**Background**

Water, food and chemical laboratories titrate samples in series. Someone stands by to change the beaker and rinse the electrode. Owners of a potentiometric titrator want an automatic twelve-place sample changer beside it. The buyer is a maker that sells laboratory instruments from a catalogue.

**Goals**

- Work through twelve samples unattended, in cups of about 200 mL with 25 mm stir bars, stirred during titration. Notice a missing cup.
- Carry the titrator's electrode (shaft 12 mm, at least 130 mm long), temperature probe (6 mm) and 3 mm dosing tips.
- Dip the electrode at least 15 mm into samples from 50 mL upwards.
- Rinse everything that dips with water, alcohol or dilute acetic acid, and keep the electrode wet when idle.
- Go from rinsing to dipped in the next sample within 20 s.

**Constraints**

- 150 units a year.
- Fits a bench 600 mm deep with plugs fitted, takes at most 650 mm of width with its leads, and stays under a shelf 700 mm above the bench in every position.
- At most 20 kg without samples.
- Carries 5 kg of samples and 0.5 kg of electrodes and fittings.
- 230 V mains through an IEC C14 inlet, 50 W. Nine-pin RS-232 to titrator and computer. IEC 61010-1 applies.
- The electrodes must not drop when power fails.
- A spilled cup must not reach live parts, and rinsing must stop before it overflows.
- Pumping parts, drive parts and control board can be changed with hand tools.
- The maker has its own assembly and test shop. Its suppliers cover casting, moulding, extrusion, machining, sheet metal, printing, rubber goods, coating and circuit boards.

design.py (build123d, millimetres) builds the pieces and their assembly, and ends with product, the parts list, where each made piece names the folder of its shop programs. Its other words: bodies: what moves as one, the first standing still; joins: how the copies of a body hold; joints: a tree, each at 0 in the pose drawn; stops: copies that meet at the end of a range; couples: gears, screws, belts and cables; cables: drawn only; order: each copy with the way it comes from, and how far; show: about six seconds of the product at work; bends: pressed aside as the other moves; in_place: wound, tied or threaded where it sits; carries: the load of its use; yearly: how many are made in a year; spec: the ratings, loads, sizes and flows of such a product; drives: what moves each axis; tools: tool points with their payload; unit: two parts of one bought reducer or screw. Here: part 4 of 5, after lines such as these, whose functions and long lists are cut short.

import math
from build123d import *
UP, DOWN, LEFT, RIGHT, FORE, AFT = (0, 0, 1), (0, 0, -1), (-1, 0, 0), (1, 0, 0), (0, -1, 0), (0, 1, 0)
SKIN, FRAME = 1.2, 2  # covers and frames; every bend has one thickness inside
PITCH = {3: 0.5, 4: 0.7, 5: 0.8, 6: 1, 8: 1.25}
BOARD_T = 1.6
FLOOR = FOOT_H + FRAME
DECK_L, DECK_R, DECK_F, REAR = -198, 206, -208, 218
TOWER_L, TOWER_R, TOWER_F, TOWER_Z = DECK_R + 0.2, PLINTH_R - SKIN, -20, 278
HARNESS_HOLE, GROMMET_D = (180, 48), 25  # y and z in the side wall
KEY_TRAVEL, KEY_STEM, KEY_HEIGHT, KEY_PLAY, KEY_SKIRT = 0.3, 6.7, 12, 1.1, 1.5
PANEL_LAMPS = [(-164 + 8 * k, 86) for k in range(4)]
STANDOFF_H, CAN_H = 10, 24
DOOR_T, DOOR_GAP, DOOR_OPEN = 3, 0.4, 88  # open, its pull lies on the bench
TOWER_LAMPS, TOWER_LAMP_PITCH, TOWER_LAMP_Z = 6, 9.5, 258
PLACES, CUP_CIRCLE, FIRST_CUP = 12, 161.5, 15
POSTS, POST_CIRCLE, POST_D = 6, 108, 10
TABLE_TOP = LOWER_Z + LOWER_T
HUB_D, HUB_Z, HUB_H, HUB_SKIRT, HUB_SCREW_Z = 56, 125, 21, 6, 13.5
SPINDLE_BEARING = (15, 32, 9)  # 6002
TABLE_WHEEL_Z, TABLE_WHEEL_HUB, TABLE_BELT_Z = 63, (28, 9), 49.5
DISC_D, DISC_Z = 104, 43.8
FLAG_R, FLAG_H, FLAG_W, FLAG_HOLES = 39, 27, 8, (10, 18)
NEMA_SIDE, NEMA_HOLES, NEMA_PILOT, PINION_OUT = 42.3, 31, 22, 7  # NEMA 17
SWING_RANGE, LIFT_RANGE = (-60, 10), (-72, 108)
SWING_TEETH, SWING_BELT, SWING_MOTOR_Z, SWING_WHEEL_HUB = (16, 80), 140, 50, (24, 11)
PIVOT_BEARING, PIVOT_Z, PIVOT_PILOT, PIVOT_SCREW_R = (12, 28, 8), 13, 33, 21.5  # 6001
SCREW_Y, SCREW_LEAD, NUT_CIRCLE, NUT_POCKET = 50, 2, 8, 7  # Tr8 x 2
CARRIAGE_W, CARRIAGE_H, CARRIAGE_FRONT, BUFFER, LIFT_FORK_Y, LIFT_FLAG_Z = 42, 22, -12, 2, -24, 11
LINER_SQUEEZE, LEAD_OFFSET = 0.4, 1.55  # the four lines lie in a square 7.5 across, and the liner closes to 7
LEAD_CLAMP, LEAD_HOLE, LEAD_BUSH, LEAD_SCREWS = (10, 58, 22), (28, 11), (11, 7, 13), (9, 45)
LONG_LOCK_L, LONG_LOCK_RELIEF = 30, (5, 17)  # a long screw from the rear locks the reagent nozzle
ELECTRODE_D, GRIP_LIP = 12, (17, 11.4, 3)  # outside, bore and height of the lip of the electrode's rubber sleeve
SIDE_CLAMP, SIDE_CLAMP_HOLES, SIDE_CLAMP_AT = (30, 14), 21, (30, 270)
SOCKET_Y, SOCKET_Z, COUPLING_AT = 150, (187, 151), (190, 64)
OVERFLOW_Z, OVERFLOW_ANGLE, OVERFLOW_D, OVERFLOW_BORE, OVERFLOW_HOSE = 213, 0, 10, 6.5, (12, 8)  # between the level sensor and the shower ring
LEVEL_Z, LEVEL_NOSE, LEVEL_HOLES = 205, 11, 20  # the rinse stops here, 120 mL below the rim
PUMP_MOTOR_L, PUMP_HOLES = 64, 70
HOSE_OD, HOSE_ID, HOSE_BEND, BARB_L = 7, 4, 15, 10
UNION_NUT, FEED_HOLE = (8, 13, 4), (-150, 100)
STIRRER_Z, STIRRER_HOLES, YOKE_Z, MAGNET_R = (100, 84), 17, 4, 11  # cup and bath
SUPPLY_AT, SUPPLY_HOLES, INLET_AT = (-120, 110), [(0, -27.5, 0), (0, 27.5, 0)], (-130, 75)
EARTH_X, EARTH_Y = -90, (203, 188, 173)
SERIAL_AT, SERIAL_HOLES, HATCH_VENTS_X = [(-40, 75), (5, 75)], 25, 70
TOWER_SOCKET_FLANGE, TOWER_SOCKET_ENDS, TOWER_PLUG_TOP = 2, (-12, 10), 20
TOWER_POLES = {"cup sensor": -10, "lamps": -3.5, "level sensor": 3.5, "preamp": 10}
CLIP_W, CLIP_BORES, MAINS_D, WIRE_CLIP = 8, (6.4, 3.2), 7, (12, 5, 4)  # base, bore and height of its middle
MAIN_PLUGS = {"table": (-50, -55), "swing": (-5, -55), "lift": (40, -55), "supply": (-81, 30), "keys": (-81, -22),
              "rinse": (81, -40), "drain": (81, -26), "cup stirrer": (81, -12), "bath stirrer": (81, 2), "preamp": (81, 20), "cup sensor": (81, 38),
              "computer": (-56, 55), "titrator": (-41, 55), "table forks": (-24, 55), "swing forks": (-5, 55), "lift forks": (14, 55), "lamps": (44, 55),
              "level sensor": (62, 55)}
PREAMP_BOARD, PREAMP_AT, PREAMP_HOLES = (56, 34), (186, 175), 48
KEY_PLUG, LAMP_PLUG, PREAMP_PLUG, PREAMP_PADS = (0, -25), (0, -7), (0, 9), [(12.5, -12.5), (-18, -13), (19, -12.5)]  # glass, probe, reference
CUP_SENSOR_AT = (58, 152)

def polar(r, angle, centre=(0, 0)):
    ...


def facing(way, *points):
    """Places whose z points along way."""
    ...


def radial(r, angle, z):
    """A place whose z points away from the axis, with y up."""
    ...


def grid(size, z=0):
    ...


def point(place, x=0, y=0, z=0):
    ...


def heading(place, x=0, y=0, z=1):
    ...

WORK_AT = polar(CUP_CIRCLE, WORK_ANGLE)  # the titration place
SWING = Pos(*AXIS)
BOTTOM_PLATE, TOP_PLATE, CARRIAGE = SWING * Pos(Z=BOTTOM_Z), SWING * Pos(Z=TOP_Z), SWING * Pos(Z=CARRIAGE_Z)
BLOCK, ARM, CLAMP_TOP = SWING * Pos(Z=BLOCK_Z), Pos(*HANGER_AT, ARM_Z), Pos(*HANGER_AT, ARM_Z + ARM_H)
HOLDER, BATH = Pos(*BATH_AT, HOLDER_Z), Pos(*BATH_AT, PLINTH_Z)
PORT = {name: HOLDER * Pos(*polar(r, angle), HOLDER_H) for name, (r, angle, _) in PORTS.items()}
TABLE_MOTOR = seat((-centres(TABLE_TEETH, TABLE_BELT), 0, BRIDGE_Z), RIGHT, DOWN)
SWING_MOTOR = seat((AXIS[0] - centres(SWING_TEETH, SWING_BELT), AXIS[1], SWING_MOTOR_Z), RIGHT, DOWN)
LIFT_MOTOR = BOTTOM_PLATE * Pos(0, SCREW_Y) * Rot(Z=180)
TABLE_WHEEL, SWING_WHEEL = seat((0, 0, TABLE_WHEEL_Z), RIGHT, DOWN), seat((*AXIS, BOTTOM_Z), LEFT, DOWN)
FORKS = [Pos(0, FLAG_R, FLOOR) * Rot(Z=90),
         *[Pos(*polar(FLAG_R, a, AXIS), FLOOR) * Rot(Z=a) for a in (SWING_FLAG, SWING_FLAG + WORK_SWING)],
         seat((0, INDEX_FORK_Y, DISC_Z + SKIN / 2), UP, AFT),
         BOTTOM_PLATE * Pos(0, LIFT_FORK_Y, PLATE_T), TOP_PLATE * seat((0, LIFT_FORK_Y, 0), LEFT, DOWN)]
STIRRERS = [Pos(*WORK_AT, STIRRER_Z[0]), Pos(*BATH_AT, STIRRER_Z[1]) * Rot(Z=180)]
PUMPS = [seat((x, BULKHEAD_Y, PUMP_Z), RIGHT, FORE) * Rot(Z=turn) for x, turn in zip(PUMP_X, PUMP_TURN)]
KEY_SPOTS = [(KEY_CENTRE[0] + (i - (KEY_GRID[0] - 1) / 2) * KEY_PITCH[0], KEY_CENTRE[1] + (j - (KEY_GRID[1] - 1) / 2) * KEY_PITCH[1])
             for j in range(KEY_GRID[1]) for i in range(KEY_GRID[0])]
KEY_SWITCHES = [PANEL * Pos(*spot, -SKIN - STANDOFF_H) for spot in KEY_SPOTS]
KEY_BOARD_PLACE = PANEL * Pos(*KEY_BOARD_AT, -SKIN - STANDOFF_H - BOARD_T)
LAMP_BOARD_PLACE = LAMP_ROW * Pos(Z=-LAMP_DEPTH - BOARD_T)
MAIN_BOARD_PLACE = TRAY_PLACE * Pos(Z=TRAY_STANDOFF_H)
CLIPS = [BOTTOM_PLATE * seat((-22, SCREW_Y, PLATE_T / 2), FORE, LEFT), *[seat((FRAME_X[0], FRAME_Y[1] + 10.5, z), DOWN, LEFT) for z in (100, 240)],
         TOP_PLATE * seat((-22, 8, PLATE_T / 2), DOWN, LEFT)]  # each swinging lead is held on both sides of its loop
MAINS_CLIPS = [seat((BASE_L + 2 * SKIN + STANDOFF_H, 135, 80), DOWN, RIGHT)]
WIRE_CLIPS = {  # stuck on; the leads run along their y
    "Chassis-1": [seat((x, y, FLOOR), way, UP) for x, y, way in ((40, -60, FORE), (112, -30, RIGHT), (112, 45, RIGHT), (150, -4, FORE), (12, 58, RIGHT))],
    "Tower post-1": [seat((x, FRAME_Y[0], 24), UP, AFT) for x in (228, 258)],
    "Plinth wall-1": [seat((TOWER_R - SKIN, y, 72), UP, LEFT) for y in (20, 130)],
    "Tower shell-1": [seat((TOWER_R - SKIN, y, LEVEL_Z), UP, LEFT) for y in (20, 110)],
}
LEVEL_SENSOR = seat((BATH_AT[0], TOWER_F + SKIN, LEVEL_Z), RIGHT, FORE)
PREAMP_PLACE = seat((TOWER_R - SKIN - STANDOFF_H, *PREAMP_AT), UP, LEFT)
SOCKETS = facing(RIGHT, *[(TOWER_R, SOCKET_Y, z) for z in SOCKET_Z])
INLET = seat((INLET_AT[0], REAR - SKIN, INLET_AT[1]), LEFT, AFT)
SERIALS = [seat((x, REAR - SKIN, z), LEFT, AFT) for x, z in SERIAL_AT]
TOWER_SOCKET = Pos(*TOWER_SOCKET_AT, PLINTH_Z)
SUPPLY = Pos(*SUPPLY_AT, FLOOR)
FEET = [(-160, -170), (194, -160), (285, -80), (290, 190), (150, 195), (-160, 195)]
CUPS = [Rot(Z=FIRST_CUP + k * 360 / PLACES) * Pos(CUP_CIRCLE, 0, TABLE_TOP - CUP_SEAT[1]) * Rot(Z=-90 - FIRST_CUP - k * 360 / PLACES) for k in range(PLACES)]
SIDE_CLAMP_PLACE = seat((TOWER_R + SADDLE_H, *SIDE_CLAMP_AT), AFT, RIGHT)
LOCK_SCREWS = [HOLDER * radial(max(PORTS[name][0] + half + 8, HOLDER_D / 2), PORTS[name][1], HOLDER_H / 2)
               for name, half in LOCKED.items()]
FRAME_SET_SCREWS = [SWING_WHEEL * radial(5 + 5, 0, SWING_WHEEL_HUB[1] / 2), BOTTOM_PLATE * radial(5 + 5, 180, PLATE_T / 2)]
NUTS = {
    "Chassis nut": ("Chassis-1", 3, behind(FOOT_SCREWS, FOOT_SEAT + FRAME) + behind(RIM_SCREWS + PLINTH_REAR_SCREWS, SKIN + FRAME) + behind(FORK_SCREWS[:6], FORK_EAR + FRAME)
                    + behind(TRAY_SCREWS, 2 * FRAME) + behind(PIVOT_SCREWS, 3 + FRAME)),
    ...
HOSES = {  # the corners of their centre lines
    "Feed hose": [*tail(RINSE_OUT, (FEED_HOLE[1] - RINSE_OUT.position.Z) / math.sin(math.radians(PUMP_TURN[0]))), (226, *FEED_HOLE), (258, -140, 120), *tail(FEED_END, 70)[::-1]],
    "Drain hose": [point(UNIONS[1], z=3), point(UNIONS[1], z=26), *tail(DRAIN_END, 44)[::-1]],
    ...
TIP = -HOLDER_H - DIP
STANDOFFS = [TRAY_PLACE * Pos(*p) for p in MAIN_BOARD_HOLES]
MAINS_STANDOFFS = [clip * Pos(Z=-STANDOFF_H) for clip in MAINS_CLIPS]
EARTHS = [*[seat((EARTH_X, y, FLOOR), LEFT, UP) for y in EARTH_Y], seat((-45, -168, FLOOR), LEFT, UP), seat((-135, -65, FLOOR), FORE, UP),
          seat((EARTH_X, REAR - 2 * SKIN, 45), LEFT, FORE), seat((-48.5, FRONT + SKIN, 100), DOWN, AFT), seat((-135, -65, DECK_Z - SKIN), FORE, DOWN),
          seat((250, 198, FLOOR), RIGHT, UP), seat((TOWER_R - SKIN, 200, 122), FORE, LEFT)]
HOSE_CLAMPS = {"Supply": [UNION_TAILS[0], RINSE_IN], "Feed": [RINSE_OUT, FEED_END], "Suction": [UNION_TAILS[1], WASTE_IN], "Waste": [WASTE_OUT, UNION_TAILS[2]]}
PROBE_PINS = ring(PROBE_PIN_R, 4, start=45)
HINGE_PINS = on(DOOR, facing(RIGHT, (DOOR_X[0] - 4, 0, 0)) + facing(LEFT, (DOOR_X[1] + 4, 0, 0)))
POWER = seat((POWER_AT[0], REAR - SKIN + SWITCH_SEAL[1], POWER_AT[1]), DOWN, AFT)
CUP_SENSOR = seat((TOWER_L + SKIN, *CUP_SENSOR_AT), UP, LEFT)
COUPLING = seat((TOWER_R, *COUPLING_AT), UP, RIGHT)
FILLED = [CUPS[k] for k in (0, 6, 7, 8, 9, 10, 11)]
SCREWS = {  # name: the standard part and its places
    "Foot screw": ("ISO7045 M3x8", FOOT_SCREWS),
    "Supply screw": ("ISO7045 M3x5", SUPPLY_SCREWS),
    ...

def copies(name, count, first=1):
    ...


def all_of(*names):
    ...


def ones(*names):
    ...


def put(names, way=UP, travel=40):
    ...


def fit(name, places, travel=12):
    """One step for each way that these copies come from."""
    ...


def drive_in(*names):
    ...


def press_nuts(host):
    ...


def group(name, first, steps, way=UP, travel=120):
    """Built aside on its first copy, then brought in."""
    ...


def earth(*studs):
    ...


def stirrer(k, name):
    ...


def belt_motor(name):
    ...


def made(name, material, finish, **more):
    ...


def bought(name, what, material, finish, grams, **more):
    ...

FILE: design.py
def threads(places, size, depth, male=False, pitch=None):
    return [{"male": male, "d": size, "pitch": pitch or PITCH[size], "from": list(point(p)), "to": list(point(p, z=-depth))} for p in places]


def pulley_thread(hub, bore, size, angle):
    return threads([radial(hub[0] / 2, angle, hub[1] / 2)], size, (hub[0] - bore) / 2)


def hinge(name, parent, place, span=None, **more):
    return {"name": name, "type": "hinge", "on": parent, "moves": name, "at": list(point(place)), "axis": list(heading(place)), **({"range": list(span)} if span else {}), **more}


def lead(d, colour, *corners, radius=None):
    """A cable round its corners. A corner (x, y, z, body) moves with that body."""
    spots, bodies = [Vector(*c[:3]) for c in corners], [c[3] if len(c) > 3 else "frame" for c in corners]
    legs = [b - a for a, b in zip(spots, spots[1:])]
    bent = [False, *[before.get_angle(after) > 0.1 for before, after in zip(legs, legs[1:])], False]
    room = [leg.length * (0.49 if bent[k] and bent[k + 1] else 0.9) for k, leg in enumerate(legs)]
    through = [(bodies[0], spots[0], legs[0])]
    for k, (before, after) in enumerate(zip(legs, legs[1:]), 1):
        reach = min((radius or 4 * d) * math.tan(math.radians(before.get_angle(after)) / 2), room[k - 1], room[k])
        through += [(bodies[k], spots[k] - before.normalized() * reach, before), (bodies[k], spots[k] + after.normalized() * reach, after)][:1 + bent[k]]
    through.append((bodies[-1], spots[-1], legs[-1]))
    return {"d": d, "finish": colour if colour == "clear" else f"{colour} plastic",
            "through": [[body, [round(v, 2) for v in spot], [round(v, 3) for v in way.normalized()]] for body, spot, way in through]}


def tag(k, out):
    """Away from the earth tag on stud k."""
    return [point(EARTHS[k - 1], 16 + x, 0, 2.8) for x in (0, out)]


def clip(k, along, aside=0):
    """A spot on the way through a cable clip."""
    half = CLIP_BORES[k // 2] / 2
    return (*point(CLIPS[k], half + 5.5 + aside, along, half + 1), "frame" if k in (1, 2) else "swing")


def held(host, k, along, u=0, v=0):
    """A spot on the way through a wire clip."""
    return point(WIRE_CLIPS[host][k], u, along, WIRE_CLIP[2] + v)


def floor_run(u, v):
    """Along the floor to the main board, clear of the table's flag."""
    return held("Chassis-1", 2, -12, u, v), held("Chassis-1", 2, 20, u, v)


def plug(name, z, aside=0):
    """Down into a plug of the main board."""
    x, y, top = point(MAIN_BOARD_PLACE, *MAIN_PLUGS[name], BOARD_T)
    x, y = (x, y + aside) if abs(MAIN_PLUGS[name][0]) > 80 else (x + aside, y)
    return (x, y, z), (x, y, top + 0.5)


def grommet(angle, start, name, aside=0, r=6.8):
    """From the tower through the side wall to a plug."""
    y, z = polar(r, angle, HARNESS_HOLE)
    return (start, y, z), (180, y, z), *plug(name, z, aside)


def tower_plug(name, z):
    """Down into the plug at the tower's foot."""
    x, y, top = point(TOWER_SOCKET, TOWER_POLES[name], 0, TOWER_PLUG_TOP)
    return (x, y, z), (x, y, top)


def tower_socket(name, angle):
    """From under the socket at the tower's foot to the main board."""
    x, y, low = point(TOWER_SOCKET, TOWER_POLES[name], 0, TOWER_SOCKET_ENDS[0])
    return (x, y, low), (x, y, low - 14), *grommet(angle, x - 8, name)


def riding(body, place, *spots):
    return [(*point(place, *spot), body) for spot in spots]


def mains_run(u=0, v=0):
    """The mains sleeve, from the switch's boot over the supply and through its clip on the left wall."""
    def through(along):
        return point(MAINS_CLIPS[0], MAINS_D / 2 + 5.5 + u, along, MAINS_D / 2 + 1 + v)

    return [point(POWER, u, v, -52), point(POWER, u, v, v - 112), through(v - 30), through(16)]


def mains(colour, side, switched):
    """One core, in the sleeve between the power switch and the inlet or the supply."""
    run = mains_run(1.2 * side, -1.2 if switched else 1.2)
    if switched:
        terminal = SUPPLY * Pos(4.75 * side - 14.25, 40, 17)
        end = [(-155, 170, run[-1][2] - 6), (terminal.position.X, 150, 56), point(terminal)]
    else:
        end = [(-155, 168 - 2 * side, 78), point(INLET, -7 * side, 3, -47 - 2 * side), point(INLET, -7 * side, 3, -32)]
    return lead(2.4, colour, *[point(POWER, 4 * side, -3 if switched else 3, out) for out in (-33, -40)], *run, *end, radius=3 * MAINS_D)


def bundle(u, v):
    """One line's way from the lead clamp through the spiral wrap and the side clamp. Its loop to the rear is the slack for full lift and swing."""
    x, (y, z) = SIDE_CLAMP_PLACE.position.X, SIDE_CLAMP_AT
    return [*riding("head", CLAMP_TOP, *[(along, LEAD_HOLE[0] + u, LEAD_HOLE[1] + v) for along in (u - 16, -5, 5, 15 - u)]),
            (310 - u, 120 + v / 2, 366 + v, "head"), (324 - u, 190 + v, 326 - v), (x - u, y + v, z + 40 - v), (x - u, y + v, z - 22), (346 - u, 70 + v, 198)]


def between(a, b, share):
    return (*(p + (q - p) * share for p, q in zip(a[:3], b[:3])), *a[3:])


WRAP = bundle(0, 0)[2:]
WHITE, ZINC, STEEL, ALLOY = "#f1f1f3 paint", "zinc steel", "stainless steel", "aluminium"
MILD, INOX, FREE_INOX, AL = "steel DC01", "stainless steel 304", "stainless steel 303", "aluminium 6061-T6"
SMOKED, HOSE = "#3f2729 translucent plastic", "silicone hose 4 x 7"
STEPPER = "stepper motor NEMA 17 x 40, 1.2 A, 0.42 N m"
LIFT_UNIT = "lead screw stepper motor NEMA 17 x 34, 1 A, Tr8 x 2 with its nut"
STIRRER = "DC motor 24 V 3 W, 28 x 38, with Hall tacho"
PUMP = "peristaltic pump with gear motor 24 V 10 W, 400 mL/min"
POWER_SWITCH = "sealed latching push switch IP65, two-pole, 250 V 3 A, 18 x 24"
TACT_SWITCH = "tact switch 12 x 12 x 12"
ELECTRODE = f"combined pH electrode {ELECTRODE_D} x {-TIP}"
MOTOR_THREADS = threads(facing(UP, *grid((NEMA_HOLES, NEMA_HOLES))), 3, 4.5)

pieces = {}
for name in ("Chassis", "Bulkhead", "Bridge", "Index bracket", "Motor saddle", "Tower post", "Head plate", "Cup stirrer bracket", "Bath stirrer bracket",
             "Preamp can", "Rear hatch"):
    pieces |= made(name, MILD, ZINC)
for name in ("Base shell", "Side wall", "Control panel", "Tower shell", "Tower wing", "Tower top", "Tower back", "Lamp bracket"):
    pieces |= made(name, MILD, WHITE)
for name in ("Deck", "Plinth lid", "Boss plate"):
    pieces |= made(name, INOX, "polished stainless steel")
for name in ("Plinth wall", "Deck rail", "Index disc", "Flag", "Swing flag", "Wire guide"):
    pieces |= made(name, INOX, STEEL)
for name in ("Table post", "Spindle", "Pivot stub", "Guide rod", "Column", "Hanger rod", "Bath pin"):
    pieces |= made(name, FREE_INOX, STEEL)
for name in ("Side clamp", "Table boss", "Hub", "Spindle housing", "Bearing spacer", "Pivot housing", "Bottom plate", "Top plate", "Carriage", "Journal",
             "Top block", "Arm", "Lead clamp", "Lead cap"):
    pieces |= made(name, AL, ALLOY)
for name in ("Knob", "Drip cap", "Hanger sleeve"):
    pieces |= made(name, "acetal (POM)", "white plastic")
for name in ("Bath floor", "Bath wall", "Shower ring"):
    pieces |= made(name, "PP", "#f3f3f6 plastic")
for name in ("Door", "Hinge block", "Door pull", "Door rail"):
    pieces |= made(name, "acrylic", SMOKED)
for name in ("Main board", "Key board", "Lamp board", "Preamp board"):
    pieces |= made(name, "FR4", "green plastic")
pieces |= {
    **made("Tower boss", AL, WHITE),
    **made("Bezel", "ABS", "black plastic"),
    **made("Key seal", "silicone", "black rubber"),
    **made("Key", "ABS", "#5b5761 plastic"),
    **made("Lower plate", "PVC", "#2b2730 plastic"),
    **made("Upper plate", "PVC", "dark blue clear"),
    **made("Cup", "PP", "clear"),
    **made("Holder", "PP", "#302d35 plastic"),
    **made("Deck gasket", "foam", "black rubber"),  # closed-cell EPDM
    **made("Wing gasket", "foam", "white plastic"),  # closed-cell silicone with an adhesive back
    **made("Lid gasket", "foam", "white plastic"),
    **made("Drip tray", "PVC", "grey plastic"),
    **made("Board tray", "aluminium 5052-H32", ALLOY),
    **made("Yoke", "free-cutting steel 11SMnPb30", ZINC),
    **bought("Sample", "sample solution, 75 mL", "water", "#d8c452 plastic", 75, prop=True),
    **bought("Stir bar", "PTFE stir bar 6 x 25", "PTFE", "white plastic", 2.5),
    **bought("Bath stir bar", "PTFE stir bar 6 x 25", "PTFE", "white plastic", 2.5),
    **bought("Foot", "screw-on rubber foot 15 x 8", "rubber", "light grey plastic", 1.2),
    **bought("Harness grommet", "rubber grommet, hole 25, bore 19", "rubber", "black rubber", 2),
    **bought("Hose grommet", "rubber grommet, hole 9, bore 7", "silicone", "white plastic", 0.4),
    **bought("Lead grommet", "split rubber grommet, hole 11, bore 7", "silicone", "white plastic", 0.9),
    **bought("Side grommet", "split rubber grommet, hole 11, bore 7, long", "rubber", "black rubber", 1.3),
    **bought("Can grommet", "rubber grommet, hole 16, bore 12", "rubber", "black rubber", 0.7),
    **bought("Cable clip", "nylon P-clip 6.4, M3", "PA6", "white plastic", 0.5),
    **bought("Small cable clip", "nylon P-clip 3.2, M3", "PA6", "white plastic", 0.3),
    **bought("Mains clip", "nylon P-clip 7, M3", "PA6", "white plastic", 0.6),
    **bought("Wire clip", "self-adhesive nylon cable clip 5", "PA6", "white plastic", 0.4),
    **bought("Hose clamp", "nylon snap hose clamp 6.5 to 7.5", "PA6", "white plastic", 0.2, flexible=True),
    **bought("Switch boot", "insulating boot for a 16 mm switch", "silicone", "black rubber", 2),
    **bought("Switch gasket", "panel gasket for a 16 mm switch, 18 x 24 x 1", "rubber EPDM", "black rubber", 0.3),
    **bought("End washer", "thick washer DIN 7349 M4", STEEL, STEEL, 1.2),
    **bought("Key switch", TACT_SWITCH, "PA6", "black plastic", 0.8),
    **bought("Key stem", TACT_SWITCH, "PA6", "black plastic", 0.1),
    **bought("Panel lamp", "LED 3 mm green on a spacer", "PC", "#39483c plastic", 0.3),
    **bought("Tower lamp", "LED 3 mm green on a spacer", "PC", "#39483c plastic", 0.3),
    **bought("Alarm lamp", "LED 3 mm red on a spacer", "PC", "#c22a35 plastic", 0.3),
    **bought("Power switch", POWER_SWITCH, "PA6", "black plastic", 11, threads=threads([Location()], 16, 10, True, 1)),

    **bought("Power button", POWER_SWITCH, "PC", "#e03a28 plastic", 1),
    **bought("Switch nut", "panel nut M16 x 1", "brass", "nickel", 3, threads=threads([Pos(Z=3)], 16, 3, pitch=1)),
    **bought("Panel standoff", "weld standoff M3 x 10", "steel", ZINC, 1.8, threads=threads([Pos(Z=STANDOFF_H)], 3, 7)),
    **bought("Shell standoff", "weld standoff M3 x 10", "steel", ZINC, 1.8, threads=threads([Pos(Z=STANDOFF_H)], 3, 7)),
    **bought("Preamp standoff", "weld standoff M3 x 10", "steel", ZINC, 1.8, threads=threads([Pos(Z=STANDOFF_H)], 3, 7)),
    **bought("Can standoff", "weld standoff M3 x 24", "steel", ZINC, 5, threads=threads([Pos(Z=CAN_H)], 3, 7)),
    **bought("Power supply", "enclosed power supply 100-240 V to 24 V 75 W", ALLOY, ALLOY, 250, threads=threads(facing(DOWN, *SUPPLY_HOLES), 3, 4)),
    **bought("Mains inlet", "IEC C14 inlet 250 V with fuse T 2 A", "PA6", "black plastic", 18),
    **bought("Serial port", "D-sub socket, nine-pin, RS-232", "steel", "nickel", 9, threads=threads([Pos(x * SERIAL_HOLES / 2, 0) for x in (-1, 1)], 3, 4)),
    **bought("Jack screw", "D-sub jack screw M3", "brass", "nickel", 1, threads=threads([Location()], 3, 5, True)),
    **bought("Earth stud", "flanged weld stud M4 x 10", "steel", "copper", 1.3, threads=threads([Pos(Z=10)], 4, 9.2, True)),
    **bought("Toothed washer", "toothed lock washer DIN 6798 M4", "spring steel", ZINC, 0.14),
    **bought("Earth tag", "ring terminal M4", "copper", "tin", 1),
    **bought("Socket", "shielded panel socket, insulated from its panel, M10 x 0.75", "brass", "nickel", 9, threads=threads([Location()], 10, 9, True, 0.75)),
    **bought("Probe socket", "four-pole panel socket, M10 x 0.75", "brass", "nickel", 9, threads=threads([Location()], 10, 9, True, 0.75)),
    **bought("Tower socket", "flanged panel socket, 18 poles at 3 mm, 5 A", "PA6", "black plastic", 6),
    **bought("Tower plug", "keyed latching plug, 18 poles at 3 mm, 5 A", "PA6", "black plastic", 4),
    **bought("Socket nut", "panel nut M10 x 0.75", "brass", "nickel", 1.2, threads=threads([Pos(Z=2)], 10, 2, pitch=0.75)),
    **bought("Electrode plug", "shielded electrode plug", "brass", "#3a2d30 plastic", 10),
    **bought("Probe plug", "four-pole temperature probe plug", "brass", "nickel", 10),
    **bought("Dosing coupling", "two-way tube coupling for 3 mm lines", "PTFE", "light grey plastic", 6),
    **bought("Cup sensor", "reflective photoelectric sensor 5 V", "PC", "black plastic", 5, threads=threads([Pos(x, 0) for x in (-9, 9)], 3, 6)),
    **bought("Level sensor", "capacitive through-wall level sensor 5 V, with its gasket", "PP", "white plastic", 5,
             threads=threads([Pos(x * LEVEL_HOLES / 2, 0) for x in (-1, 1)], 3, 6)),
    **bought("Fork", "slotted optical sensor 5 V, gap 5, open collector, dark-on", "PC", "black plastic", 3),
    **bought("Housing circlip", "bore circlip DIN 472 32 x 1.2", "spring steel", "blackened steel", 2.5, flexible=True),
    **bought("Spindle circlip", "shaft circlip DIN 471 15 x 1", "spring steel", "blackened steel", 0.7, flexible=True),
    **bought("Deck circlip", "shaft circlip DIN 471 45 x 1.75, stainless", "spring steel", STEEL, 7.2, flexible=True),
    **bought("Pivot circlip", "bore circlip DIN 472 28 x 1.2", "spring steel", "blackened steel", 1.8, flexible=True),
    **bought("Stub circlip", "shaft circlip DIN 471 12 x 1", "spring steel", "blackened steel", 0.5, flexible=True),
    **bought("Table motor", STEPPER, "steel", "black paint", 270, threads=MOTOR_THREADS),
    **bought("Table motor shaft", STEPPER, "steel", STEEL, 9),
    **bought("Swing motor", STEPPER, "steel", "black paint", 270, threads=MOTOR_THREADS),
    **bought("Swing motor shaft", STEPPER, "steel", STEEL, 9),
    **bought("Lift motor", LIFT_UNIT, "steel", "black paint", 200, threads=MOTOR_THREADS),
    **bought("Lift screw", LIFT_UNIT, STEEL, STEEL, 110),
    **bought("Lift nut", LIFT_UNIT, "brass", "brass", 13),
    **bought("Table pinion", "timing pulley GT2, 20 teeth, bore 5", ALLOY, ALLOY, 6, threads=pulley_thread((16, 7), 5, 3, 90)),
    **bought("Swing pinion", "timing pulley GT2, 16 teeth, bore 5", ALLOY, ALLOY, 4, threads=pulley_thread((13, 7), 5, 3, 90)),
    **bought("Table wheel", "timing pulley GT2, 120 teeth, bore 15, three M3 holes in its face", ALLOY, ALLOY, 115,
             threads=pulley_thread(TABLE_WHEEL_HUB, SPINDLE_BEARING[0], 4, 0) + threads([TABLE_WHEEL.inverse() * p for p in facing(DOWN, *[(*point(p)[:2], DISC_Z + SKIN) for p in SCREWS["Disc screw"][1]])], 3, 9)),
    **bought("Swing wheel", "timing pulley GT2, 80 teeth, bore 12", ALLOY, ALLOY, 58, threads=pulley_thread(SWING_WHEEL_HUB, PIVOT_BEARING[0], 4, 0)),
    **bought("Table belt", "timing belt GT2 320 x 6", "rubber CR", "black rubber", 3),
    **bought("Swing belt", "timing belt GT2 280 x 6", "rubber CR", "black rubber", 2.6),
    **bought("Thumb screw", "knurled thumb screw DIN 464 M6 x 16", STEEL, STEEL, 23, threads=threads([Location()], 6, 16, True)),
    **bought("Column bush", "polymer flanged bush 12 x 14 x 12", "acetal (POM)", "dark grey plastic", 0.9),
    **bought("Rod bush", "polymer flanged bush 10 x 12 x 10", "acetal (POM)", "dark grey plastic", 0.7),
    **bought("Column wiper", "oiled felt ring 12 x 20 x 2", "felt", "white plastic", 0.2),
    **bought("Stop sleeve", "rubber sleeve 4.5 x 8", "rubber NBR", "black rubber", 0.3),
    **bought("Buffer", "rubber washer 9.5 x 16 x 2", "rubber NBR", "black rubber", 0.3),
    **bought("Cap seal", "O-ring 17 x 1.5", "rubber FKM", "black rubber", 0.2),
    **bought("Lock screw", "nylon socket screw M4 x 8", "PA6", "white plastic", 0.3, threads=threads([Location()], 4, 8, True)),
    **bought("Long lock screw", "nylon socket screw M4 x 30", "PA6", "white plastic", 0.6, threads=threads([Location()], 4, LONG_LOCK_L, True)),
    **bought("Electrode sleeve", "beaded rubber adapter sleeve for a 12 mm electrode in a 14 mm port", "rubber FKM", "black rubber", 1.6),
    **bought("Electrode", ELECTRODE, "glass", "clear", 25),
    **bought("Electrode collar", ELECTRODE, "PP", "#e0362a plastic", 3),
    **bought("Electrode cap", ELECTRODE, "PP", "#3f3c44 plastic", 12),
    **bought("Temperature probe", "Pt100 temperature probe, four-wire, PTFE-coated", STEEL, "black plastic", 12),
    **bought("Burette sleeve", "burette nozzle 3 mm with its sleeve", "PTFE", "clear", 2),
    **bought("Burette nozzle", "burette nozzle 3 mm with its sleeve", "PTFE", "black plastic", 2),
    **bought("Reagent sleeve", "reagent nozzle 3 mm with its sleeve", "PTFE", "clear", 2),
    **bought("Reagent nozzle", "reagent nozzle 3 mm with its sleeve", "PTFE", "clear", 2),
    **bought("Shower seal", "O-ring 67 x 2, 60 Shore A, with silicone grease", "rubber EPDM", "white plastic", 1.2),
    **bought("Upper shower seal", "O-ring 69 x 2, 60 Shore A, with silicone grease", "rubber EPDM", "white plastic", 1.2),
    **bought("Feed elbow", "weld-in hose elbow, 4 mm", "PP", "white plastic", 2),
    **bought("Overflow elbow", "weld-in hose elbow, 8 mm", "PP", "white plastic", 2),
    **bought("Drain valve", "screw-in swivel elbow M8, sealed thread, with check valve, 4 mm hose", "PP", "white plastic", 6, threads=threads([Location()], 8, 8, True)),
    **bought("Stirrer motor", STIRRER, "steel", ZINC, 68, threads=threads([Pos(0, y * STIRRER_HOLES / 2) for y in (-1, 1)], 3, 5)),
    **bought("Stirrer shaft", STIRRER, "steel", STEEL, 2),
    **bought("Pump", PUMP, "PP", "dark grey plastic", 330),
    **bought("Pump rotor", PUMP, "acetal (POM)", "light grey plastic", 40),
    **bought("Pump lid", PUMP, "PC", "clear", 10),
    **bought("Union", "bulkhead hose union M8, 4 x 7, compression end and barb", "PP", "white plastic", 2, threads=threads([Location()], 8, 6, True)),
    **bought("Union nut", "nylon thin nut M8, as ISO 4035", "PA6", "white plastic", 0.4, threads=threads([Pos(Z=UNION_NUT[2])], 8, UNION_NUT[2])),
    **{name: {"bought": HOSE, "material": "silicone", "finish": "white plastic", "tube": HOSE_OD} for name in HOSES},
    "Overflow hose": {"bought": "silicone hose 8 x 12", "material": "silicone", "finish": "white plastic", "tube": OVERFLOW_HOSE[0]},
    **{name: {"bought": standard} for name, standard in {
        "Hinge pin": "ISO2338 3x12", "Drive pin": "ISO2338 6x24", "Stop pin": "ISO2338 5x14", "Door magnet": "MAGNET 6x3", "Stirrer magnet": "MAGNET 10x5",
        "Standoff": "STANDOFF M3x12", "Earth nut": "ISO4032 M4", "Arm dowel": "ISO2338 3x12", "Holder pin": "ISO2338 3x16",
        "Spindle bearing outer": "BEARING 6002", "Spindle bearing inner": "BEARING 6002", "Pivot bearing outer": "BEARING 6001",
        "Pivot bearing inner": "BEARING 6001", "Top bearing outer": "BEARING 6804", "Top bearing inner": "BEARING 6804"}.items()},
    **{name: {"bought": size, "finish": STEEL} for name, (size, _) in SCREWS.items()},
    **{name: {"bought": f"CLINCH M{size}"} for name, (_, size, _) in NUTS.items()},
}
pieces["Panel screw"]["finish"] = "blackened steel"
for name in ("Drive pin", "Arm dowel", "Holder pin"):
    pieces[name]["finish"] = STEEL
for name in ("Plinth nut", "Lid nut", "Left rail nut", "Rear rail nut"):
    pieces[name]["finish"] = STEEL
for name in ("Table motor", "Swing motor", "Lift motor", "Saddle", "Cup stirrer", "Bath stirrer", "Lower plate", "Upper plate", "Disc", "Swing flag", "Lift flag",
             "Lift nut", "Lower rod", "Upper rod", "Pivot", "Column", "Holder", "Bath", *[name[:-6] for name in SCREWS if name.endswith("set screw")]):
    pieces[f"{name} screw"]["bought"] += ", thread lock"  # a dry patch, which doesn't craze the plastics
KEYS = range(1, len(KEY_SPOTS) + 1)
WIRE_CLIP_HOSTS = [host for host, places in WIRE_CLIPS.items() for _ in places]
STUCK = {host: [f"Wire clip-{k}" for k, name in enumerate(WIRE_CLIP_HOSTS, 1) if name == host] for host in WIRE_CLIPS}
FILLED_CUPS = [f"Cup-{CUPS.index(place) + 1}" for place in FILLED]

product = {
    "name": "Titration sample changer, 12 places",
    "yearly": 150,
    "pieces": pieces,
    "bodies": {
        "frame": ["Chassis-1"],
        "table": [*ones("Spindle", "Spindle circlip", "Table wheel", "Index disc", "Flag", "Hub", "Drive pin", "Lower plate", "Table boss", "Thumb screw", "Upper plate", "Knob"),
                  *copies("Spindle bearing inner", 2), *copies("Table post", POSTS), *copies("Cup", PLACES), *copies("Sample", len(FILLED)), *copies("Stir bar", len(FILLED)),
                  *all_of("Disc screw", "Hub set screw", "Table wheel set screw", "Lower plate screw", "Upper plate screw", "Knob screw")],
        "table rotor": ones("Table motor shaft", "Table pinion", "Table pinion set screw"),
        "swing": [*ones("Pivot stub", "Pivot bearing inner", "Stub circlip", "Swing wheel", "Bottom plate", "Top plate", "Journal", "Stop pin", "Stop sleeve",
                        "Top bearing inner", "Drip cap", "Cap seal", "Lift motor", "Cable clip", "Frame clip screw", "Swing flag", "Column bush", "Column wiper", "Top clip screw"),
                  "Fork-5", "Fork-6", "Small cable clip-2", *copies("Guide rod", 2), *copies("Buffer", 4),
                  *all_of("Lower fork screw", "Upper fork screw", "Lift motor screw", "Swing flag screw", "Lower rod screw", "Upper rod screw", "Swing wheel set screw", "Frame set screw")],
        "swing rotor": ones("Swing motor shaft", "Swing pinion", "Swing pinion set screw"),
        "head": [*ones("Carriage", "Holder pin", "Lift nut", "Column", "Top block", "Arm", "Lead clamp", "Lead cap", "Lead grommet", "Wire guide", "Hanger rod", "Hanger sleeve",
                       "Holder", "Electrode", "Electrode collar", "Electrode cap", "Temperature probe", "Burette sleeve", "Burette nozzle", "Reagent sleeve", "Reagent nozzle"),
                 "Flag-2", "Electrode sleeve-1", "Long lock screw-1", *copies("Rod bush", 2), *copies("Arm dowel", 2), *copies("End washer", 2), *copies("Lock screw", len(LOCK_SCREWS)),
                 *all_of("Lift flag screw", "Lead cap screw", "Lift nut screw", "Arm bolt", "Lead clamp bolt", "Column screw", "Holder screw", "Carriage set screw", "Block set screw",
                         "Arm set screw", "Guide set screw")],
        "lift screw": ["Lift screw-1"],
        "cup stirrer": ["Stirrer shaft-1", "Yoke-1", "Cup yoke set screw-1", *copies("Stirrer magnet", 2)],
        "bath stirrer": ["Stirrer shaft-2", "Yoke-2", "Bath yoke set screw-1", *copies("Stirrer magnet", 2, 3)],
        "rinse pump": ["Pump rotor-1"],
        "drain pump": ["Pump rotor-2"],
        "door": [*ones("Door", "Door rail", "Door pull", "Door magnet"), *copies("Hinge block", 2), *copies("Hinge pin", 2)],
        "power button": ["Power button-1"],
        **{f"key {k}": [f"Key-{k}", f"Key stem-{k}"] for k in KEYS},
    },
    "joins": [
        *[[copy, host, "press"] for name, (host, _, places) in NUTS.items() for copy in copies(name, len(places))],
        *[[copy, "Board tray-1", "press"] for copy in copies("Standoff", len(STANDOFFS))],
        *[[f"Earth stud-{k}", host, "weld"] for k, host in enumerate(5 * ones("Chassis") + ones("Base shell", "Control panel", "Deck", "Chassis", "Tower shell"), 1)],
        *[[a, b, "weld"] for a, b in (ones("Tower shell", "Tower wing"), ones("Tower shell", "Tower top"), ones("Tower wing", "Tower top"), ones("Lamp bracket", "Tower top"),
                                      ones("Bath wall", "Bath floor"), ones("Feed elbow", "Bath wall"), ones("Overflow elbow", "Bath wall"))],
        *[[copy, "Deck-1", "weld"] for copy in copies("Deck rail", 2)],  # spot welds, polished out
        *[[copy, "Base shell-1", "weld"] for copy in copies("Shell standoff", len(MAINS_STANDOFFS))],
        *[[copy, host, "glue"] for host, names in STUCK.items() for copy in names],
        *[[*ones(a, b), "glue"] for a, b in (("Wing gasket", "Deck"), ("Lid gasket", "Plinth lid"), ("Drip tray", "Chassis"))],  # by their adhesive backs
        *[[copy, f"{hose} hose-1", "clamp"] for k, hose in enumerate(HOSE_CLAMPS) for copy in copies("Hose clamp", 2, 2 * k + 1)],
        *[[copy, "Top block-1", "press"] for copy in copies("Arm dowel", 2)],
        *[[copy, "Control panel-1", "weld"] for copy in copies("Panel standoff", 4)],
        *[[copy, "Tower shell-1", "weld"] for copy in copies("Preamp standoff", 2) + copies("Can standoff", 2)],
        *[[copy, "Door-1", "glue"] for copy in [*copies("Hinge block", 2), *ones("Door rail", "Door pull", "Door magnet")]],
        *[[f"Hinge pin-{k}", f"Hinge block-{k}", "glue"] for k in (1, 2)],
        ["Bezel-1", "Control panel-1", "glue"], ["Key seal-1", "Control panel-1", "glue"],  # double-sided tape
        *[[f"Key-{k}", f"Key stem-{k}", "press"] for k in KEYS],
        *[[copy, "Key board-1", "solder"] for copy in copies("Key switch", len(KEYS)) + copies("Panel lamp", len(PANEL_LAMPS))],
        *[[copy, "Lamp board-1", "solder"] for copy in ["Alarm lamp-1", *copies("Tower lamp", TOWER_LAMPS - 1)]],
        *[[f"Stirrer magnet-{k}", f"Yoke-{(k + 1) // 2}", "glue"] for k in range(1, 5)],
        # Bearing rings are a light push fit between shoulders and circlips; the top bearing is tight in its boss and floats on the journal
        *[[f"Spindle bearing outer-{k}", "Spindle housing-1", "press"] for k in (1, 2)],
        *[[f"Spindle bearing inner-{k}", "Spindle-1", "press"] for k in (1, 2)],
        *[[copy, "Carriage-1", "press"] for copy in copies("Rod bush", 2)],
        *[[f"Buffer-{k}", f"Guide rod-{2 - k % 2}", "press"] for k in range(1, 5)],
        *[[*ones(a, b), "press"] for a, b in (
            ("Pivot bearing outer", "Pivot housing"), ("Pivot bearing inner", "Pivot stub"), ("Top bearing outer", "Tower boss"), ("Top bearing inner", "Journal"),
            ("Journal", "Top plate"), ("Stop pin", "Top plate"), ("Stop sleeve", "Stop pin"), ("Drive pin", "Hub"), ("Holder pin", "Hanger rod"),
            ("Switch boot", "Power switch"), ("Column bush", "Journal"), ("Electrode sleeve", "Holder"), ("Electrode", "Electrode sleeve"))],
        ["Electrode plug-1", "Socket-1", "press"], ["Probe plug-1", "Probe socket-1", "press"], ["Tower plug-1", "Tower socket-1", "press"],  # locking plugs
        *[[f"{hose} hose-1", end, "press"] for hose, ends in (  # stretched over barbs; the drain hose is squeezed by its union's nut
            ("Supply", ("Union-1", "Pump-1")), ("Feed", ("Pump-1", "Feed elbow-1")), ("Drain", ("Drain valve-1", "Union-2")),
            ("Suction", ("Union-2", "Pump-2")), ("Waste", ("Pump-2", "Union-3")), ("Overflow", ("Overflow elbow-1",))) for end in ends],
        *[[*ones(a, b), "rests"] for a, b in (("Drip cap", "Top bearing inner"), ("Shower ring", "Bath wall"))],  # their O-rings grip them too
        ["Bath floor-1", "Plinth lid-1", "rests"],
        ["Bath stir bar-1", "Bath floor-1", "rests"],  # every stir bar spins when a stirrer's magnets turn under it
        *[[copy, "Lower plate-1", "rests"] for copy in copies("Cup", PLACES)],
        *[[f"{name}-{k}", cup, "rests"] for name in ("Sample", "Stir bar") for k, cup in enumerate(FILLED_CUPS, 1)],
    ],
    "joints": [
        hinge("table", "frame", Pos(Z=HUB_Z)),
        hinge("table rotor", "frame", Pos(TABLE_MOTOR.position)),
        hinge("swing", "frame", BOTTOM_PLATE, SWING_RANGE, after={"lift": LIFT_RANGE[1]}),  # the controller swings the head only while the upper fork sees it
        hinge("swing rotor", "frame", Pos(SWING_MOTOR.position)),
        {"name": "lift", "type": "slide", "on": "swing", "moves": "head", "at": list(point(CARRIAGE)), "axis": list(UP), "range": list(LIFT_RANGE)},
        hinge("lift screw", "swing", LIFT_MOTOR),
        hinge("cup stirrer", "frame", STIRRERS[0]),
        hinge("bath stirrer", "frame", STIRRERS[1]),
        hinge("rinse pump", "frame", PUMPS[0]),
        hinge("drain pump", "frame", PUMPS[1]),
        hinge("door", "frame", HINGE_PINS[0], (0, DOOR_OPEN), holds_by=ones("Door magnet", "Side wall")),
        {"name": "power button", "type": "slide", "on": "frame", "moves": "power button", "at": list(point(POWER)), "axis": list(FORE), "range": [0, 2]},
        *[{"name": f"key {k}", "type": "slide", "on": "frame", "moves": f"key {k}", "at": list(point(KEY_SWITCHES[k - 1])), "axis": list(AFT), "range": [0, KEY_TRAVEL]} for k in KEYS],
    ],
    "bends": [["Key seal-1", f"Key-{k}"] for k in KEYS],
    "stops": [
        *[{"joint": "swing", "at": end, "between": ones("Stop sleeve", "Head plate")} for end in SWING_RANGE],
        {"joint": "lift", "at": LIFT_RANGE[0], "between": ["Rod bush-1", "Buffer-1"]},
        {"joint": "lift", "at": LIFT_RANGE[1], "between": ["Carriage-1", "Buffer-3"]},
        {"joint": "door", "at": 0, "between": ones("Door magnet", "Side wall")},
    ],
    "couples": [
        {"follows": "table rotor", "drive": "table", "between": ones("Table pinion", "Table wheel"), "belt": "Table belt-1"},
        {"follows": "swing rotor", "drive": "swing", "between": ones("Swing pinion", "Swing wheel"), "belt": "Swing belt-1"},
        {"follows": "lift screw", "drive": "lift", "ratio": -360 / SCREW_LEAD, "between": ones("Lift screw", "Lift nut"), "unit": True},
    ],
    "drives": [
        {"joint": "table", "by": ones("Table motor", "Table motor shaft"), "rated": 1.2, "peak": 2.4, "speed": 20},
        {"joint": "swing", "by": ones("Swing motor", "Swing motor shaft"), "rated": 1.0, "peak": 2.0, "speed": 30},
        {"joint": "lift", "by": ones("Lift motor", "Lift screw"), "rated": 50, "peak": 120, "speed": 30},  # payload and friction of 0.3 ask 35 N at the top, 16 N in the cup
        *[{"joint": joint, "by": [f"Stirrer motor-{k}", f"Stirrer shaft-{k}"], "rated": 0.012, "peak": 0.04, "speed": 6600} for k, joint in ((1, "cup stirrer"), (2, "bath stirrer"))],
        *[{"joint": joint, "by": [f"Pump-{k}", f"Pump rotor-{k}"], "rated": 0.3, "peak": 0.6, "speed": 1500} for k, joint in ((1, "rinse pump"), (2, "drain pump"))],
    ],
    "tools": [{"on": "Holder-1", "at": list(point(HOLDER)), "payload_kg": 0.5}, {"on": "Lower plate-1", "at": [0, 0, TABLE_TOP], "payload_kg": 5}],
    # Mains, 100 to 240 V, 0.6 A: fused inlet, two-pole power switch, supply; its four cores run in a clipped sleeve. Earth goes to a stud of its own on the
    #   chassis, and from five more to the supply, shell, panel, deck and tower cover. The cover's standoffs are left bare at their ends: they earth the
    #   preamplifier's can, and its ground at one screw. Only 24 V and 5 V enter the tower and the pump bay.
    # 24 V, 3.2 A, from the supply to the main board: three stepper drivers (table and swing 1.2 A; lift 0.5 A, which limits its thrust to 120 N) and four
    #   outputs, each behind a resettable fuse (two pumps, 0.42 A on 0.75; two stirrers, 0.15 A on 0.3, held at their set speed by PWM and tacho).
    #   The steppers hold by current and the lift locks itself: no brakes.
    # 5 V, 1 A, from the converter on the main board: controller, RS-232 to both ports, six forks, cup sensor, the bath's level sensor (it stops the rinse
    #   pump), two tachos, key, lamp and preamplifier boards. The four leads of the tower's cover share one plug at its foot. A fork conducts with its flag
    #   in it, so a broken lead reads as no flag, and bars the swing. The Pt100 probe has four wires from its tip to the preamplifier.
    # The stop key trips a latch on the main board, which switches off all drivers and outputs.
    "cables": [
        *[mains(colour, side, switched) for colour, side in (("brown", 1), ("blue", -1)) for switched in (False, True)],
        lead(MAINS_D, "black", *mains_run(), radius=3 * MAINS_D),  # the cores' second insulation
        lead(2.4, "green", point(INLET, 0, 7, -32), point(INLET, 0, 7, -44), (-130, 172, 40), *tag(1, 24)[::-1]),
        lead(2.4, "green", point(SUPPLY, 0, 40, 17), point(SUPPLY, 0, 40, 34), (-122, EARTH_Y[1], 44), *tag(2, 16)[::-1]),
        lead(2.4, "green", *tag(6, 11), (-117, EARTH_Y[2], 38), *tag(3, 11)[::-1]),
        lead(2.4, "green", *tag(7, 12), (-58, -182, 68), (-74, -170, 56), *tag(4, 13)[::-1]),
        lead(2.4, "green", *tag(8, 36), (-148, -50, 68), *tag(5, 36)[::-1]),  # long enough to lift the deck
        lead(2.4, "green", *tag(10, 14), (300, 168, 104), (302, 190, 60), (284, 198, 30), *tag(9, 10)[::-1]),
        *[lead(2.4, colour, point(SUPPLY, x, 40, 17), point(SUPPLY, x, 40, z - FLOOR), *plug("supply", z, aside)) for colour, x, z, aside in (("black", 9.5, 52, 2), ("red", 19, 48, -2))],
        lead(4, "grey", point(TABLE_MOTOR, 0, -25.2, -35), point(TABLE_MOTOR, 0, -55, -35), *plug("table", 75)),
        lead(4, "grey", point(SWING_MOTOR, 0, -25.2, -35), point(SWING_MOTOR, 0, -56, -35), *plug("swing", 66)),
        lead(4, "grey", *riding("swing", SWING, (-6, 73.2, 18), (-28, 75, 18)), clip(0, -33, -1.1), clip(0, 28, -1.1), (217, 102, 140), (216, 130, 140),
             clip(1, 23, 1.1), clip(1, -22, 1.1), (236, 180, 80), *grommet(0, 236, "lift", r=0)),
        lead(2, "grey", *riding("swing", SWING, (-6.5, LIFT_FORK_Y, 65), (-26.2, LIFT_FORK_Y, 65), (-26.2, LIFT_FORK_Y, 40)), clip(0, -11, 2.1), clip(0, 28, 2.1),
             (217, 98.8, 143.2), (216, 133.2, 143.2), clip(1, 19.8, -2.1), clip(1, -34, -2.1), (211, 187, 62), (222, 168, 58), *grommet(225, 222, "lift forks", -2)),
        lead(3.4, "grey", *riding("swing", SWING, (-6.5, LIFT_FORK_Y, 252), (-25, LIFT_FORK_Y, 256)), clip(3, 10), clip(3, -20), (214, 90, 180), (213, 124, 180), clip(2, 26),
             clip(2, -16), (218, 169, 110), (228, 170, 76), *grommet(180, 228, "lift forks", 2)),  # a hanging loop between its two clips takes the swing
        *[lead(2, "grey", *[point(FORKS[k], 0, y, 1.5) for y in (-3.5, -10)], (x, 13, 13), held("Tower post-1", 0, along, side), held("Tower post-1", 0, -38, side),
               held("Chassis-1", 3, 22, side), held("Chassis-1", 3, -38 + side, side), *floor_run(side, 1), (100, 72 + 3 * side, 60), *plug("swing forks", 60, 2 * side))
          for k, x, along, side in ((1, 272, 44, 1.1), (2, 233, 12, -1.1))],  # along the front post, clear of all that swings
        lead(2, "grey", point(FORKS[0], 0, -3.5, 1.5), (12, FLAG_R, 11.5), held("Chassis-1", 4, -10), held("Chassis-1", 4, 10), (12, 70, 62), *plug("table forks", 62, -2)),
        lead(2, "grey", point(FORKS[3], 0, 3.5, 2), (16, -56.5, DISC_Z), held("Chassis-1", 0, -16), held("Chassis-1", 1, -30, 0, -1), *floor_run(0, -1), (92, 68, 64),
             *plug("table forks", 64, 2)),
        lead(2.5, "grey", point(LEVEL_SENSOR, 14, 0, -3.5), (300, TOWER_F + 4.7, LEVEL_Z), held("Tower shell-1", 0, -20), held("Tower shell-1", 1, 14), (303, 126, 122), (296, 168, 122),
             (280, 178, 152), *tower_plug("level sensor", 158)),
        *[lead(d, "grey", *tower_socket(name, angle)) for name, d, angle in (("level sensor", 2.5, 0), ("preamp", 3, 45), ("lamps", 3, 90), ("cup sensor", 2.5, 135))],
        lead(2, "grey", point(STIRRERS[0], 0, 0, -42), point(STIRRERS[0], 0, 0, -60), (124, WORK_AT[1], 39), (124, 100, 39), *plug("cup stirrer", 39, 4)),
        lead(2, "grey", point(STIRRERS[1], 0, 0, -42), point(STIRRERS[1], 0, 0, -58), (311, -56, 26), held("Plinth wall-1", 0, -30, 0, 1.2), held("Plinth wall-1", 1, 48, 0, 1.2),
             *grommet(315, 240, "bath stirrer", 4)),
        lead(2.5, "grey", point(CUP_SENSOR, 0, 7, -3.5), (211.7, 176, CUP_SENSOR_AT[1]), *tower_plug("cup sensor", 156)),
        *[wire for colour, side in (("red", 1), ("black", -1)) for wire in (
            lead(1.6, colour, point(STIRRERS[0], 0, 10 * side, -42), point(STIRRERS[0], 0, 10 * side, -64), (128 - side, WORK_AT[1] + 10 * side, 36), (128 - side, 100, 36),
                 *plug("cup stirrer", 36, side)),
            lead(1.6, colour, point(STIRRERS[1], 0, 10 * side, -42), point(STIRRERS[1], 0, 10 * side, -54), (313, -52 - 10 * side, 30), held("Plinth wall-1", 0, -30, side, -0.8),
                 held("Plinth wall-1", 1, 48, side, -0.8), *grommet(270 + 9 * side, 250, "bath stirrer", side)),
            lead(1.6, colour, *[point(PUMPS[0], 0, 10 * side, -PUMP_MOTOR_L - out) for out in (4, 17)], (96 + side, -51, 56), (96 + side, 70, 44), *plug("rinse", 44, side)),
            lead(1.6, colour, *[point(PUMPS[1], 0, 10 * side, -PUMP_MOTOR_L - out) for out in (4, 17)], (120 + side, -51, 52), (120 + side, 85, 40), *plug("drain", 40, side)))],
        lead(5, "grey", point(KEY_BOARD_PLACE, *KEY_PLUG, -0.5), point(KEY_BOARD_PLACE, *KEY_PLUG, -30), (-51, -85, 88), *plug("keys", 88)),
        lead(3, "grey", point(LAMP_BOARD_PLACE, *LAMP_PLUG, -0.5), point(LAMP_BOARD_PLACE, *LAMP_PLUG, -25), (230, 180, 225), *tower_plug("lamps", 175)),
        lead(3, "grey", point(PREAMP_PLACE, *PREAMP_PLUG, BOARD_T + 0.5), *tower_plug("preamp", PREAMP_AT[1])),
        *[lead(1.6, "black", point(SOCKETS[0], x, 0, z), point(SOCKETS[0], x, 0, -22), point(PREAMP_PLACE, *pad, 10.8), point(PREAMP_PLACE, *pad, BOARD_T))
          for x, z, pad in ((0, -13, PREAMP_PADS[0]), (4, -9, PREAMP_PADS[2]))],  # the electrode socket's pin and shell
        *[lead(1.2, colour, *[point(SOCKETS[1], x, y, z) for z in (-13, -22)], *[point(PREAMP_PLACE * Pos(*PREAMP_PADS[1]), along, 0, z) for z in (10.8, BOARD_T)])
          for colour, (x, y, _), along in zip(("red", "red", "white", "white"), PROBE_PINS, (-3, -1, 1, 3))],  # the probe's current and sense wires
        *[lead(3, "grey", point(port, z=-10), point(port, z=-92), (plug(name, 45)[0][0], REAR - 92, 45), *plug(name, 45))
          for port, name in zip(SERIALS, ("computer", "titrator"))],  # their loops let the hatch lie on the bench
        lead(3.2, "black", *riding("head", PORT["electrode"], (0, 0, 64), (0, 0, 82)), *bundle(LEAD_OFFSET, LEAD_OFFSET), (356, 100, 150), (340, 118, 100), (329, 150, 84), (336, 178, 100),
             (358, 165, 130), (361, 152, 155), (378, SOCKET_Y, 183), point(SOCKETS[0], z=33), radius=30),
        lead(3, "black", *riding("head", PORT["probe"], (0, 0, 11), (-1, -2, 30), (8, -10, 66), (12, 0, 88)), *bundle(-LEAD_OFFSET, LEAD_OFFSET), (354, 100, 172), (364, SOCKET_Y, 153),
             point(SOCKETS[1], z=27), radius=30),
        *[lead(3, "clear", *riding("head", PORT[name], (0, 0, 3), (0, 0, 30)), (259, -62, 425, "head"), *bundle(LEAD_OFFSET * side, -LEAD_OFFSET), (355, 110, 158), (344, 160 + 9 * side, 110),
               point(COUPLING, 28, -9 * side, 4), point(COUPLING, 8, -9 * side, 4), radius=30) for name, side in (("burette", -1), ("reagent", 1))],
        lead(9, "white", between(*WRAP[1:3], 0.25), *WRAP[2:4], between(*WRAP[3:5], 0.85), radius=30),  # two lengths of spiral wrap, drawn smooth
        lead(9, "#d9def0", between(*WRAP[4:6], 0.75), WRAP[5], between(*WRAP[5:7], 0.95), radius=30),
    ],
    "order": [  # studs and standoffs are welded on, and the tower cover together, before their coat; the wiring goes in with its parts
        {"put": ["Chassis-1"]}, *earth(1, 2, 3, 4, 5, 9), *press_nuts("Chassis-1"),
        put(copies("Foot", len(FEET)), DOWN, 10), *drive_in("Foot screw"),
        put("Power supply-1"), *drive_in("Supply screw"), put(copies("Fork", 3)), *drive_in("Floor fork screw"),
        put(STUCK["Chassis-1"]),
        *group("controller", "Board tray-1", [put(copies("Standoff", len(STANDOFFS)), DOWN, 16), put("Main board-1"), *drive_in("Main board screw")], DOWN, 40),
        *drive_in("Tray screw"),
        *group("table drive", "Bridge-1", [
            *group("spindle unit", "Spindle housing-1", [
                put(ones("Spindle bearing outer", "Spindle bearing inner"), UP, 70), put("Bearing spacer-1", UP, 60), put(["Spindle bearing outer-2", "Spindle bearing inner-2"]),
                put("Housing circlip-1", UP, 8), put("Spindle-1", UP, 90), put("Spindle circlip-1", DOWN, 25)]),
            *drive_in("Spindle screw"), *belt_motor("Table"),
            *group("table wheel", "Table wheel-1", [put("Index disc-1", DOWN), put("Flag-1", DOWN), *drive_in("Disc screw")], DOWN, 25),
            *drive_in("Table wheel set screw"), {"put": ["Table belt-1"], "in_place": "wound"}]),  # endless, slipped over both pulleys
        *drive_in("Bridge screw"),
        *group("index sensor", "Index bracket-1", [put("Fork-4", AFT), *drive_in("Index fork screw")], FORE), *drive_in("Index bracket screw"),
        *group("pivot", "Pivot housing-1", [put(ones("Pivot bearing outer", "Pivot bearing inner")), put("Pivot circlip-1", UP, 8), put("Pivot stub-1"), put("Stub circlip-1", DOWN, 10)], DOWN, 60),
        *drive_in("Pivot screw"), put("Swing wheel-1"), *drive_in("Swing wheel set screw"),
        *group("swing drive", "Motor saddle-1", belt_motor("Swing")), *drive_in("Saddle screw"),
        {"put": ["Swing belt-1"], "in_place": "wound"},  # endless, slipped over both pulleys before the frame goes on
        *group("swing frame", "Bottom plate-1", [
            put(ones("Lift motor", "Lift screw"), DOWN, 230), *drive_in("Lift motor screw"), put("Fork-5"), *drive_in("Lower fork screw"),
            put("Swing flag-1", DOWN), *drive_in("Swing flag screw"), put("Cable clip-1", LEFT), *drive_in("Frame clip screw"),
            put(copies("Guide rod", 2)), *drive_in("Lower rod screw"), put(copies("Buffer", 2), UP, 215),
            *group("carriage", "Carriage-1", [put(copies("Rod bush", 2), DOWN, 12), put("Lift nut-1", DOWN), *drive_in("Lift nut screw"), put("Flag-2", FORE),
                                              *drive_in("Lift flag screw"), put("Column-1"), *drive_in("Carriage set screw")], UP, 150),
            put(copies("Buffer", 2, 3)),
            *group("frame top", "Top plate-1", [put("Journal-1"), put(ones("Column bush", "Stop pin")), put("Stop sleeve-1"),
                                                put("Fork-6", DOWN), *drive_in("Upper fork screw"), put("Small cable clip-2", LEFT), *drive_in("Top clip screw")], UP, 145),
            *drive_in("Upper rod screw")], UP, 60),
        *fit("Frame set screw", FRAME_SET_SCREWS[1:], 30),
        *group("front post", "Tower post-1", [put(STUCK["Tower post-1"], AFT)], UP, 400),
        *group("rear post", "Tower post-2", [put(["Cable clip-2", "Small cable clip-1"], LEFT), *drive_in("Post clip screw")], UP, 400), *drive_in("Post foot screw"),
        *group("tower head", "Head plate-1", [put("Tower boss-1"), *drive_in("Boss screw")], UP, 150), *drive_in("Post top screw"),
        put(ones("Top bearing outer", "Top bearing inner"), UP, 110), put("Cap seal-1", UP, 100), put("Column wiper-1", UP, 100), put("Drip cap-1", UP, 100),

        *group("side wall", "Side wall-1", [
            put(["Harness grommet-1", *copies("Hose grommet", 2)], RIGHT, 6), put(copies("Union", 3), RIGHT), put(copies("Union nut", 3), LEFT),
            *group("cup stirrer", "Cup stirrer bracket-1", stirrer(1, "Cup"), LEFT), *group("bath stirrer", "Bath stirrer bracket-1", stirrer(2, "Bath"), RIGHT),
            *drive_in("Stirrer bracket screw")], UP, 400),
        *drive_in("Wall screw"),
        put("Drip tray-1"), *group("pump wall", "Bulkhead-1", [*[put([f"Pump-{k}", f"Pump rotor-{k}", f"Pump lid-{k}"], FORE, 75) for k in (1, 2)], *drive_in("Pump screw")], UP, 150),
        *drive_in("Bulkhead screw", "Tie screw"),
        *group("plinth", "Plinth wall-1", [put("Dosing coupling-1", RIGHT), *drive_in("Coupling screw"), put(STUCK["Plinth wall-1"], LEFT)], UP, 400), *drive_in("Plinth screw"),
        *group("lid", "Plinth lid-1", [put(copies("Bath pin", 2)), *drive_in("Bath screw"), put("Tower socket-1"), *drive_in("Tower socket screw")], UP, 330),
        *drive_in("Lid screw"), put("Lid gasket-1", UP, 330),
        *group("shell", "Base shell-1", [
            put("Shell standoff-1", RIGHT), *earth(6), put("Mains clip-1", RIGHT), *drive_in("Shell clip screw"),
            put("Mains inlet-1", AFT), *drive_in("Inlet screw"), put("Switch gasket-1", AFT), put(ones("Power switch", "Power button"), AFT),
            put("Switch nut-1", FORE), put("Switch boot-1", FORE)], UP, 150),
        *drive_in("Rim screw"),
        *group("panel", "Control panel-1", [
            put(copies("Panel standoff", 4), AFT), *earth(7), put("Key seal-1", AFT), put("Bezel-1", FORE),
            *group("keypad", "Key board-1", [*[put([f"Key switch-{k}", f"Key stem-{k}"], FORE) for k in KEYS], put(copies("Panel lamp", len(PANEL_LAMPS)), FORE)], AFT, 40),
            *drive_in("Key board screw"), put(copies("Key", len(KEYS)), FORE, 10)], FORE, 50),
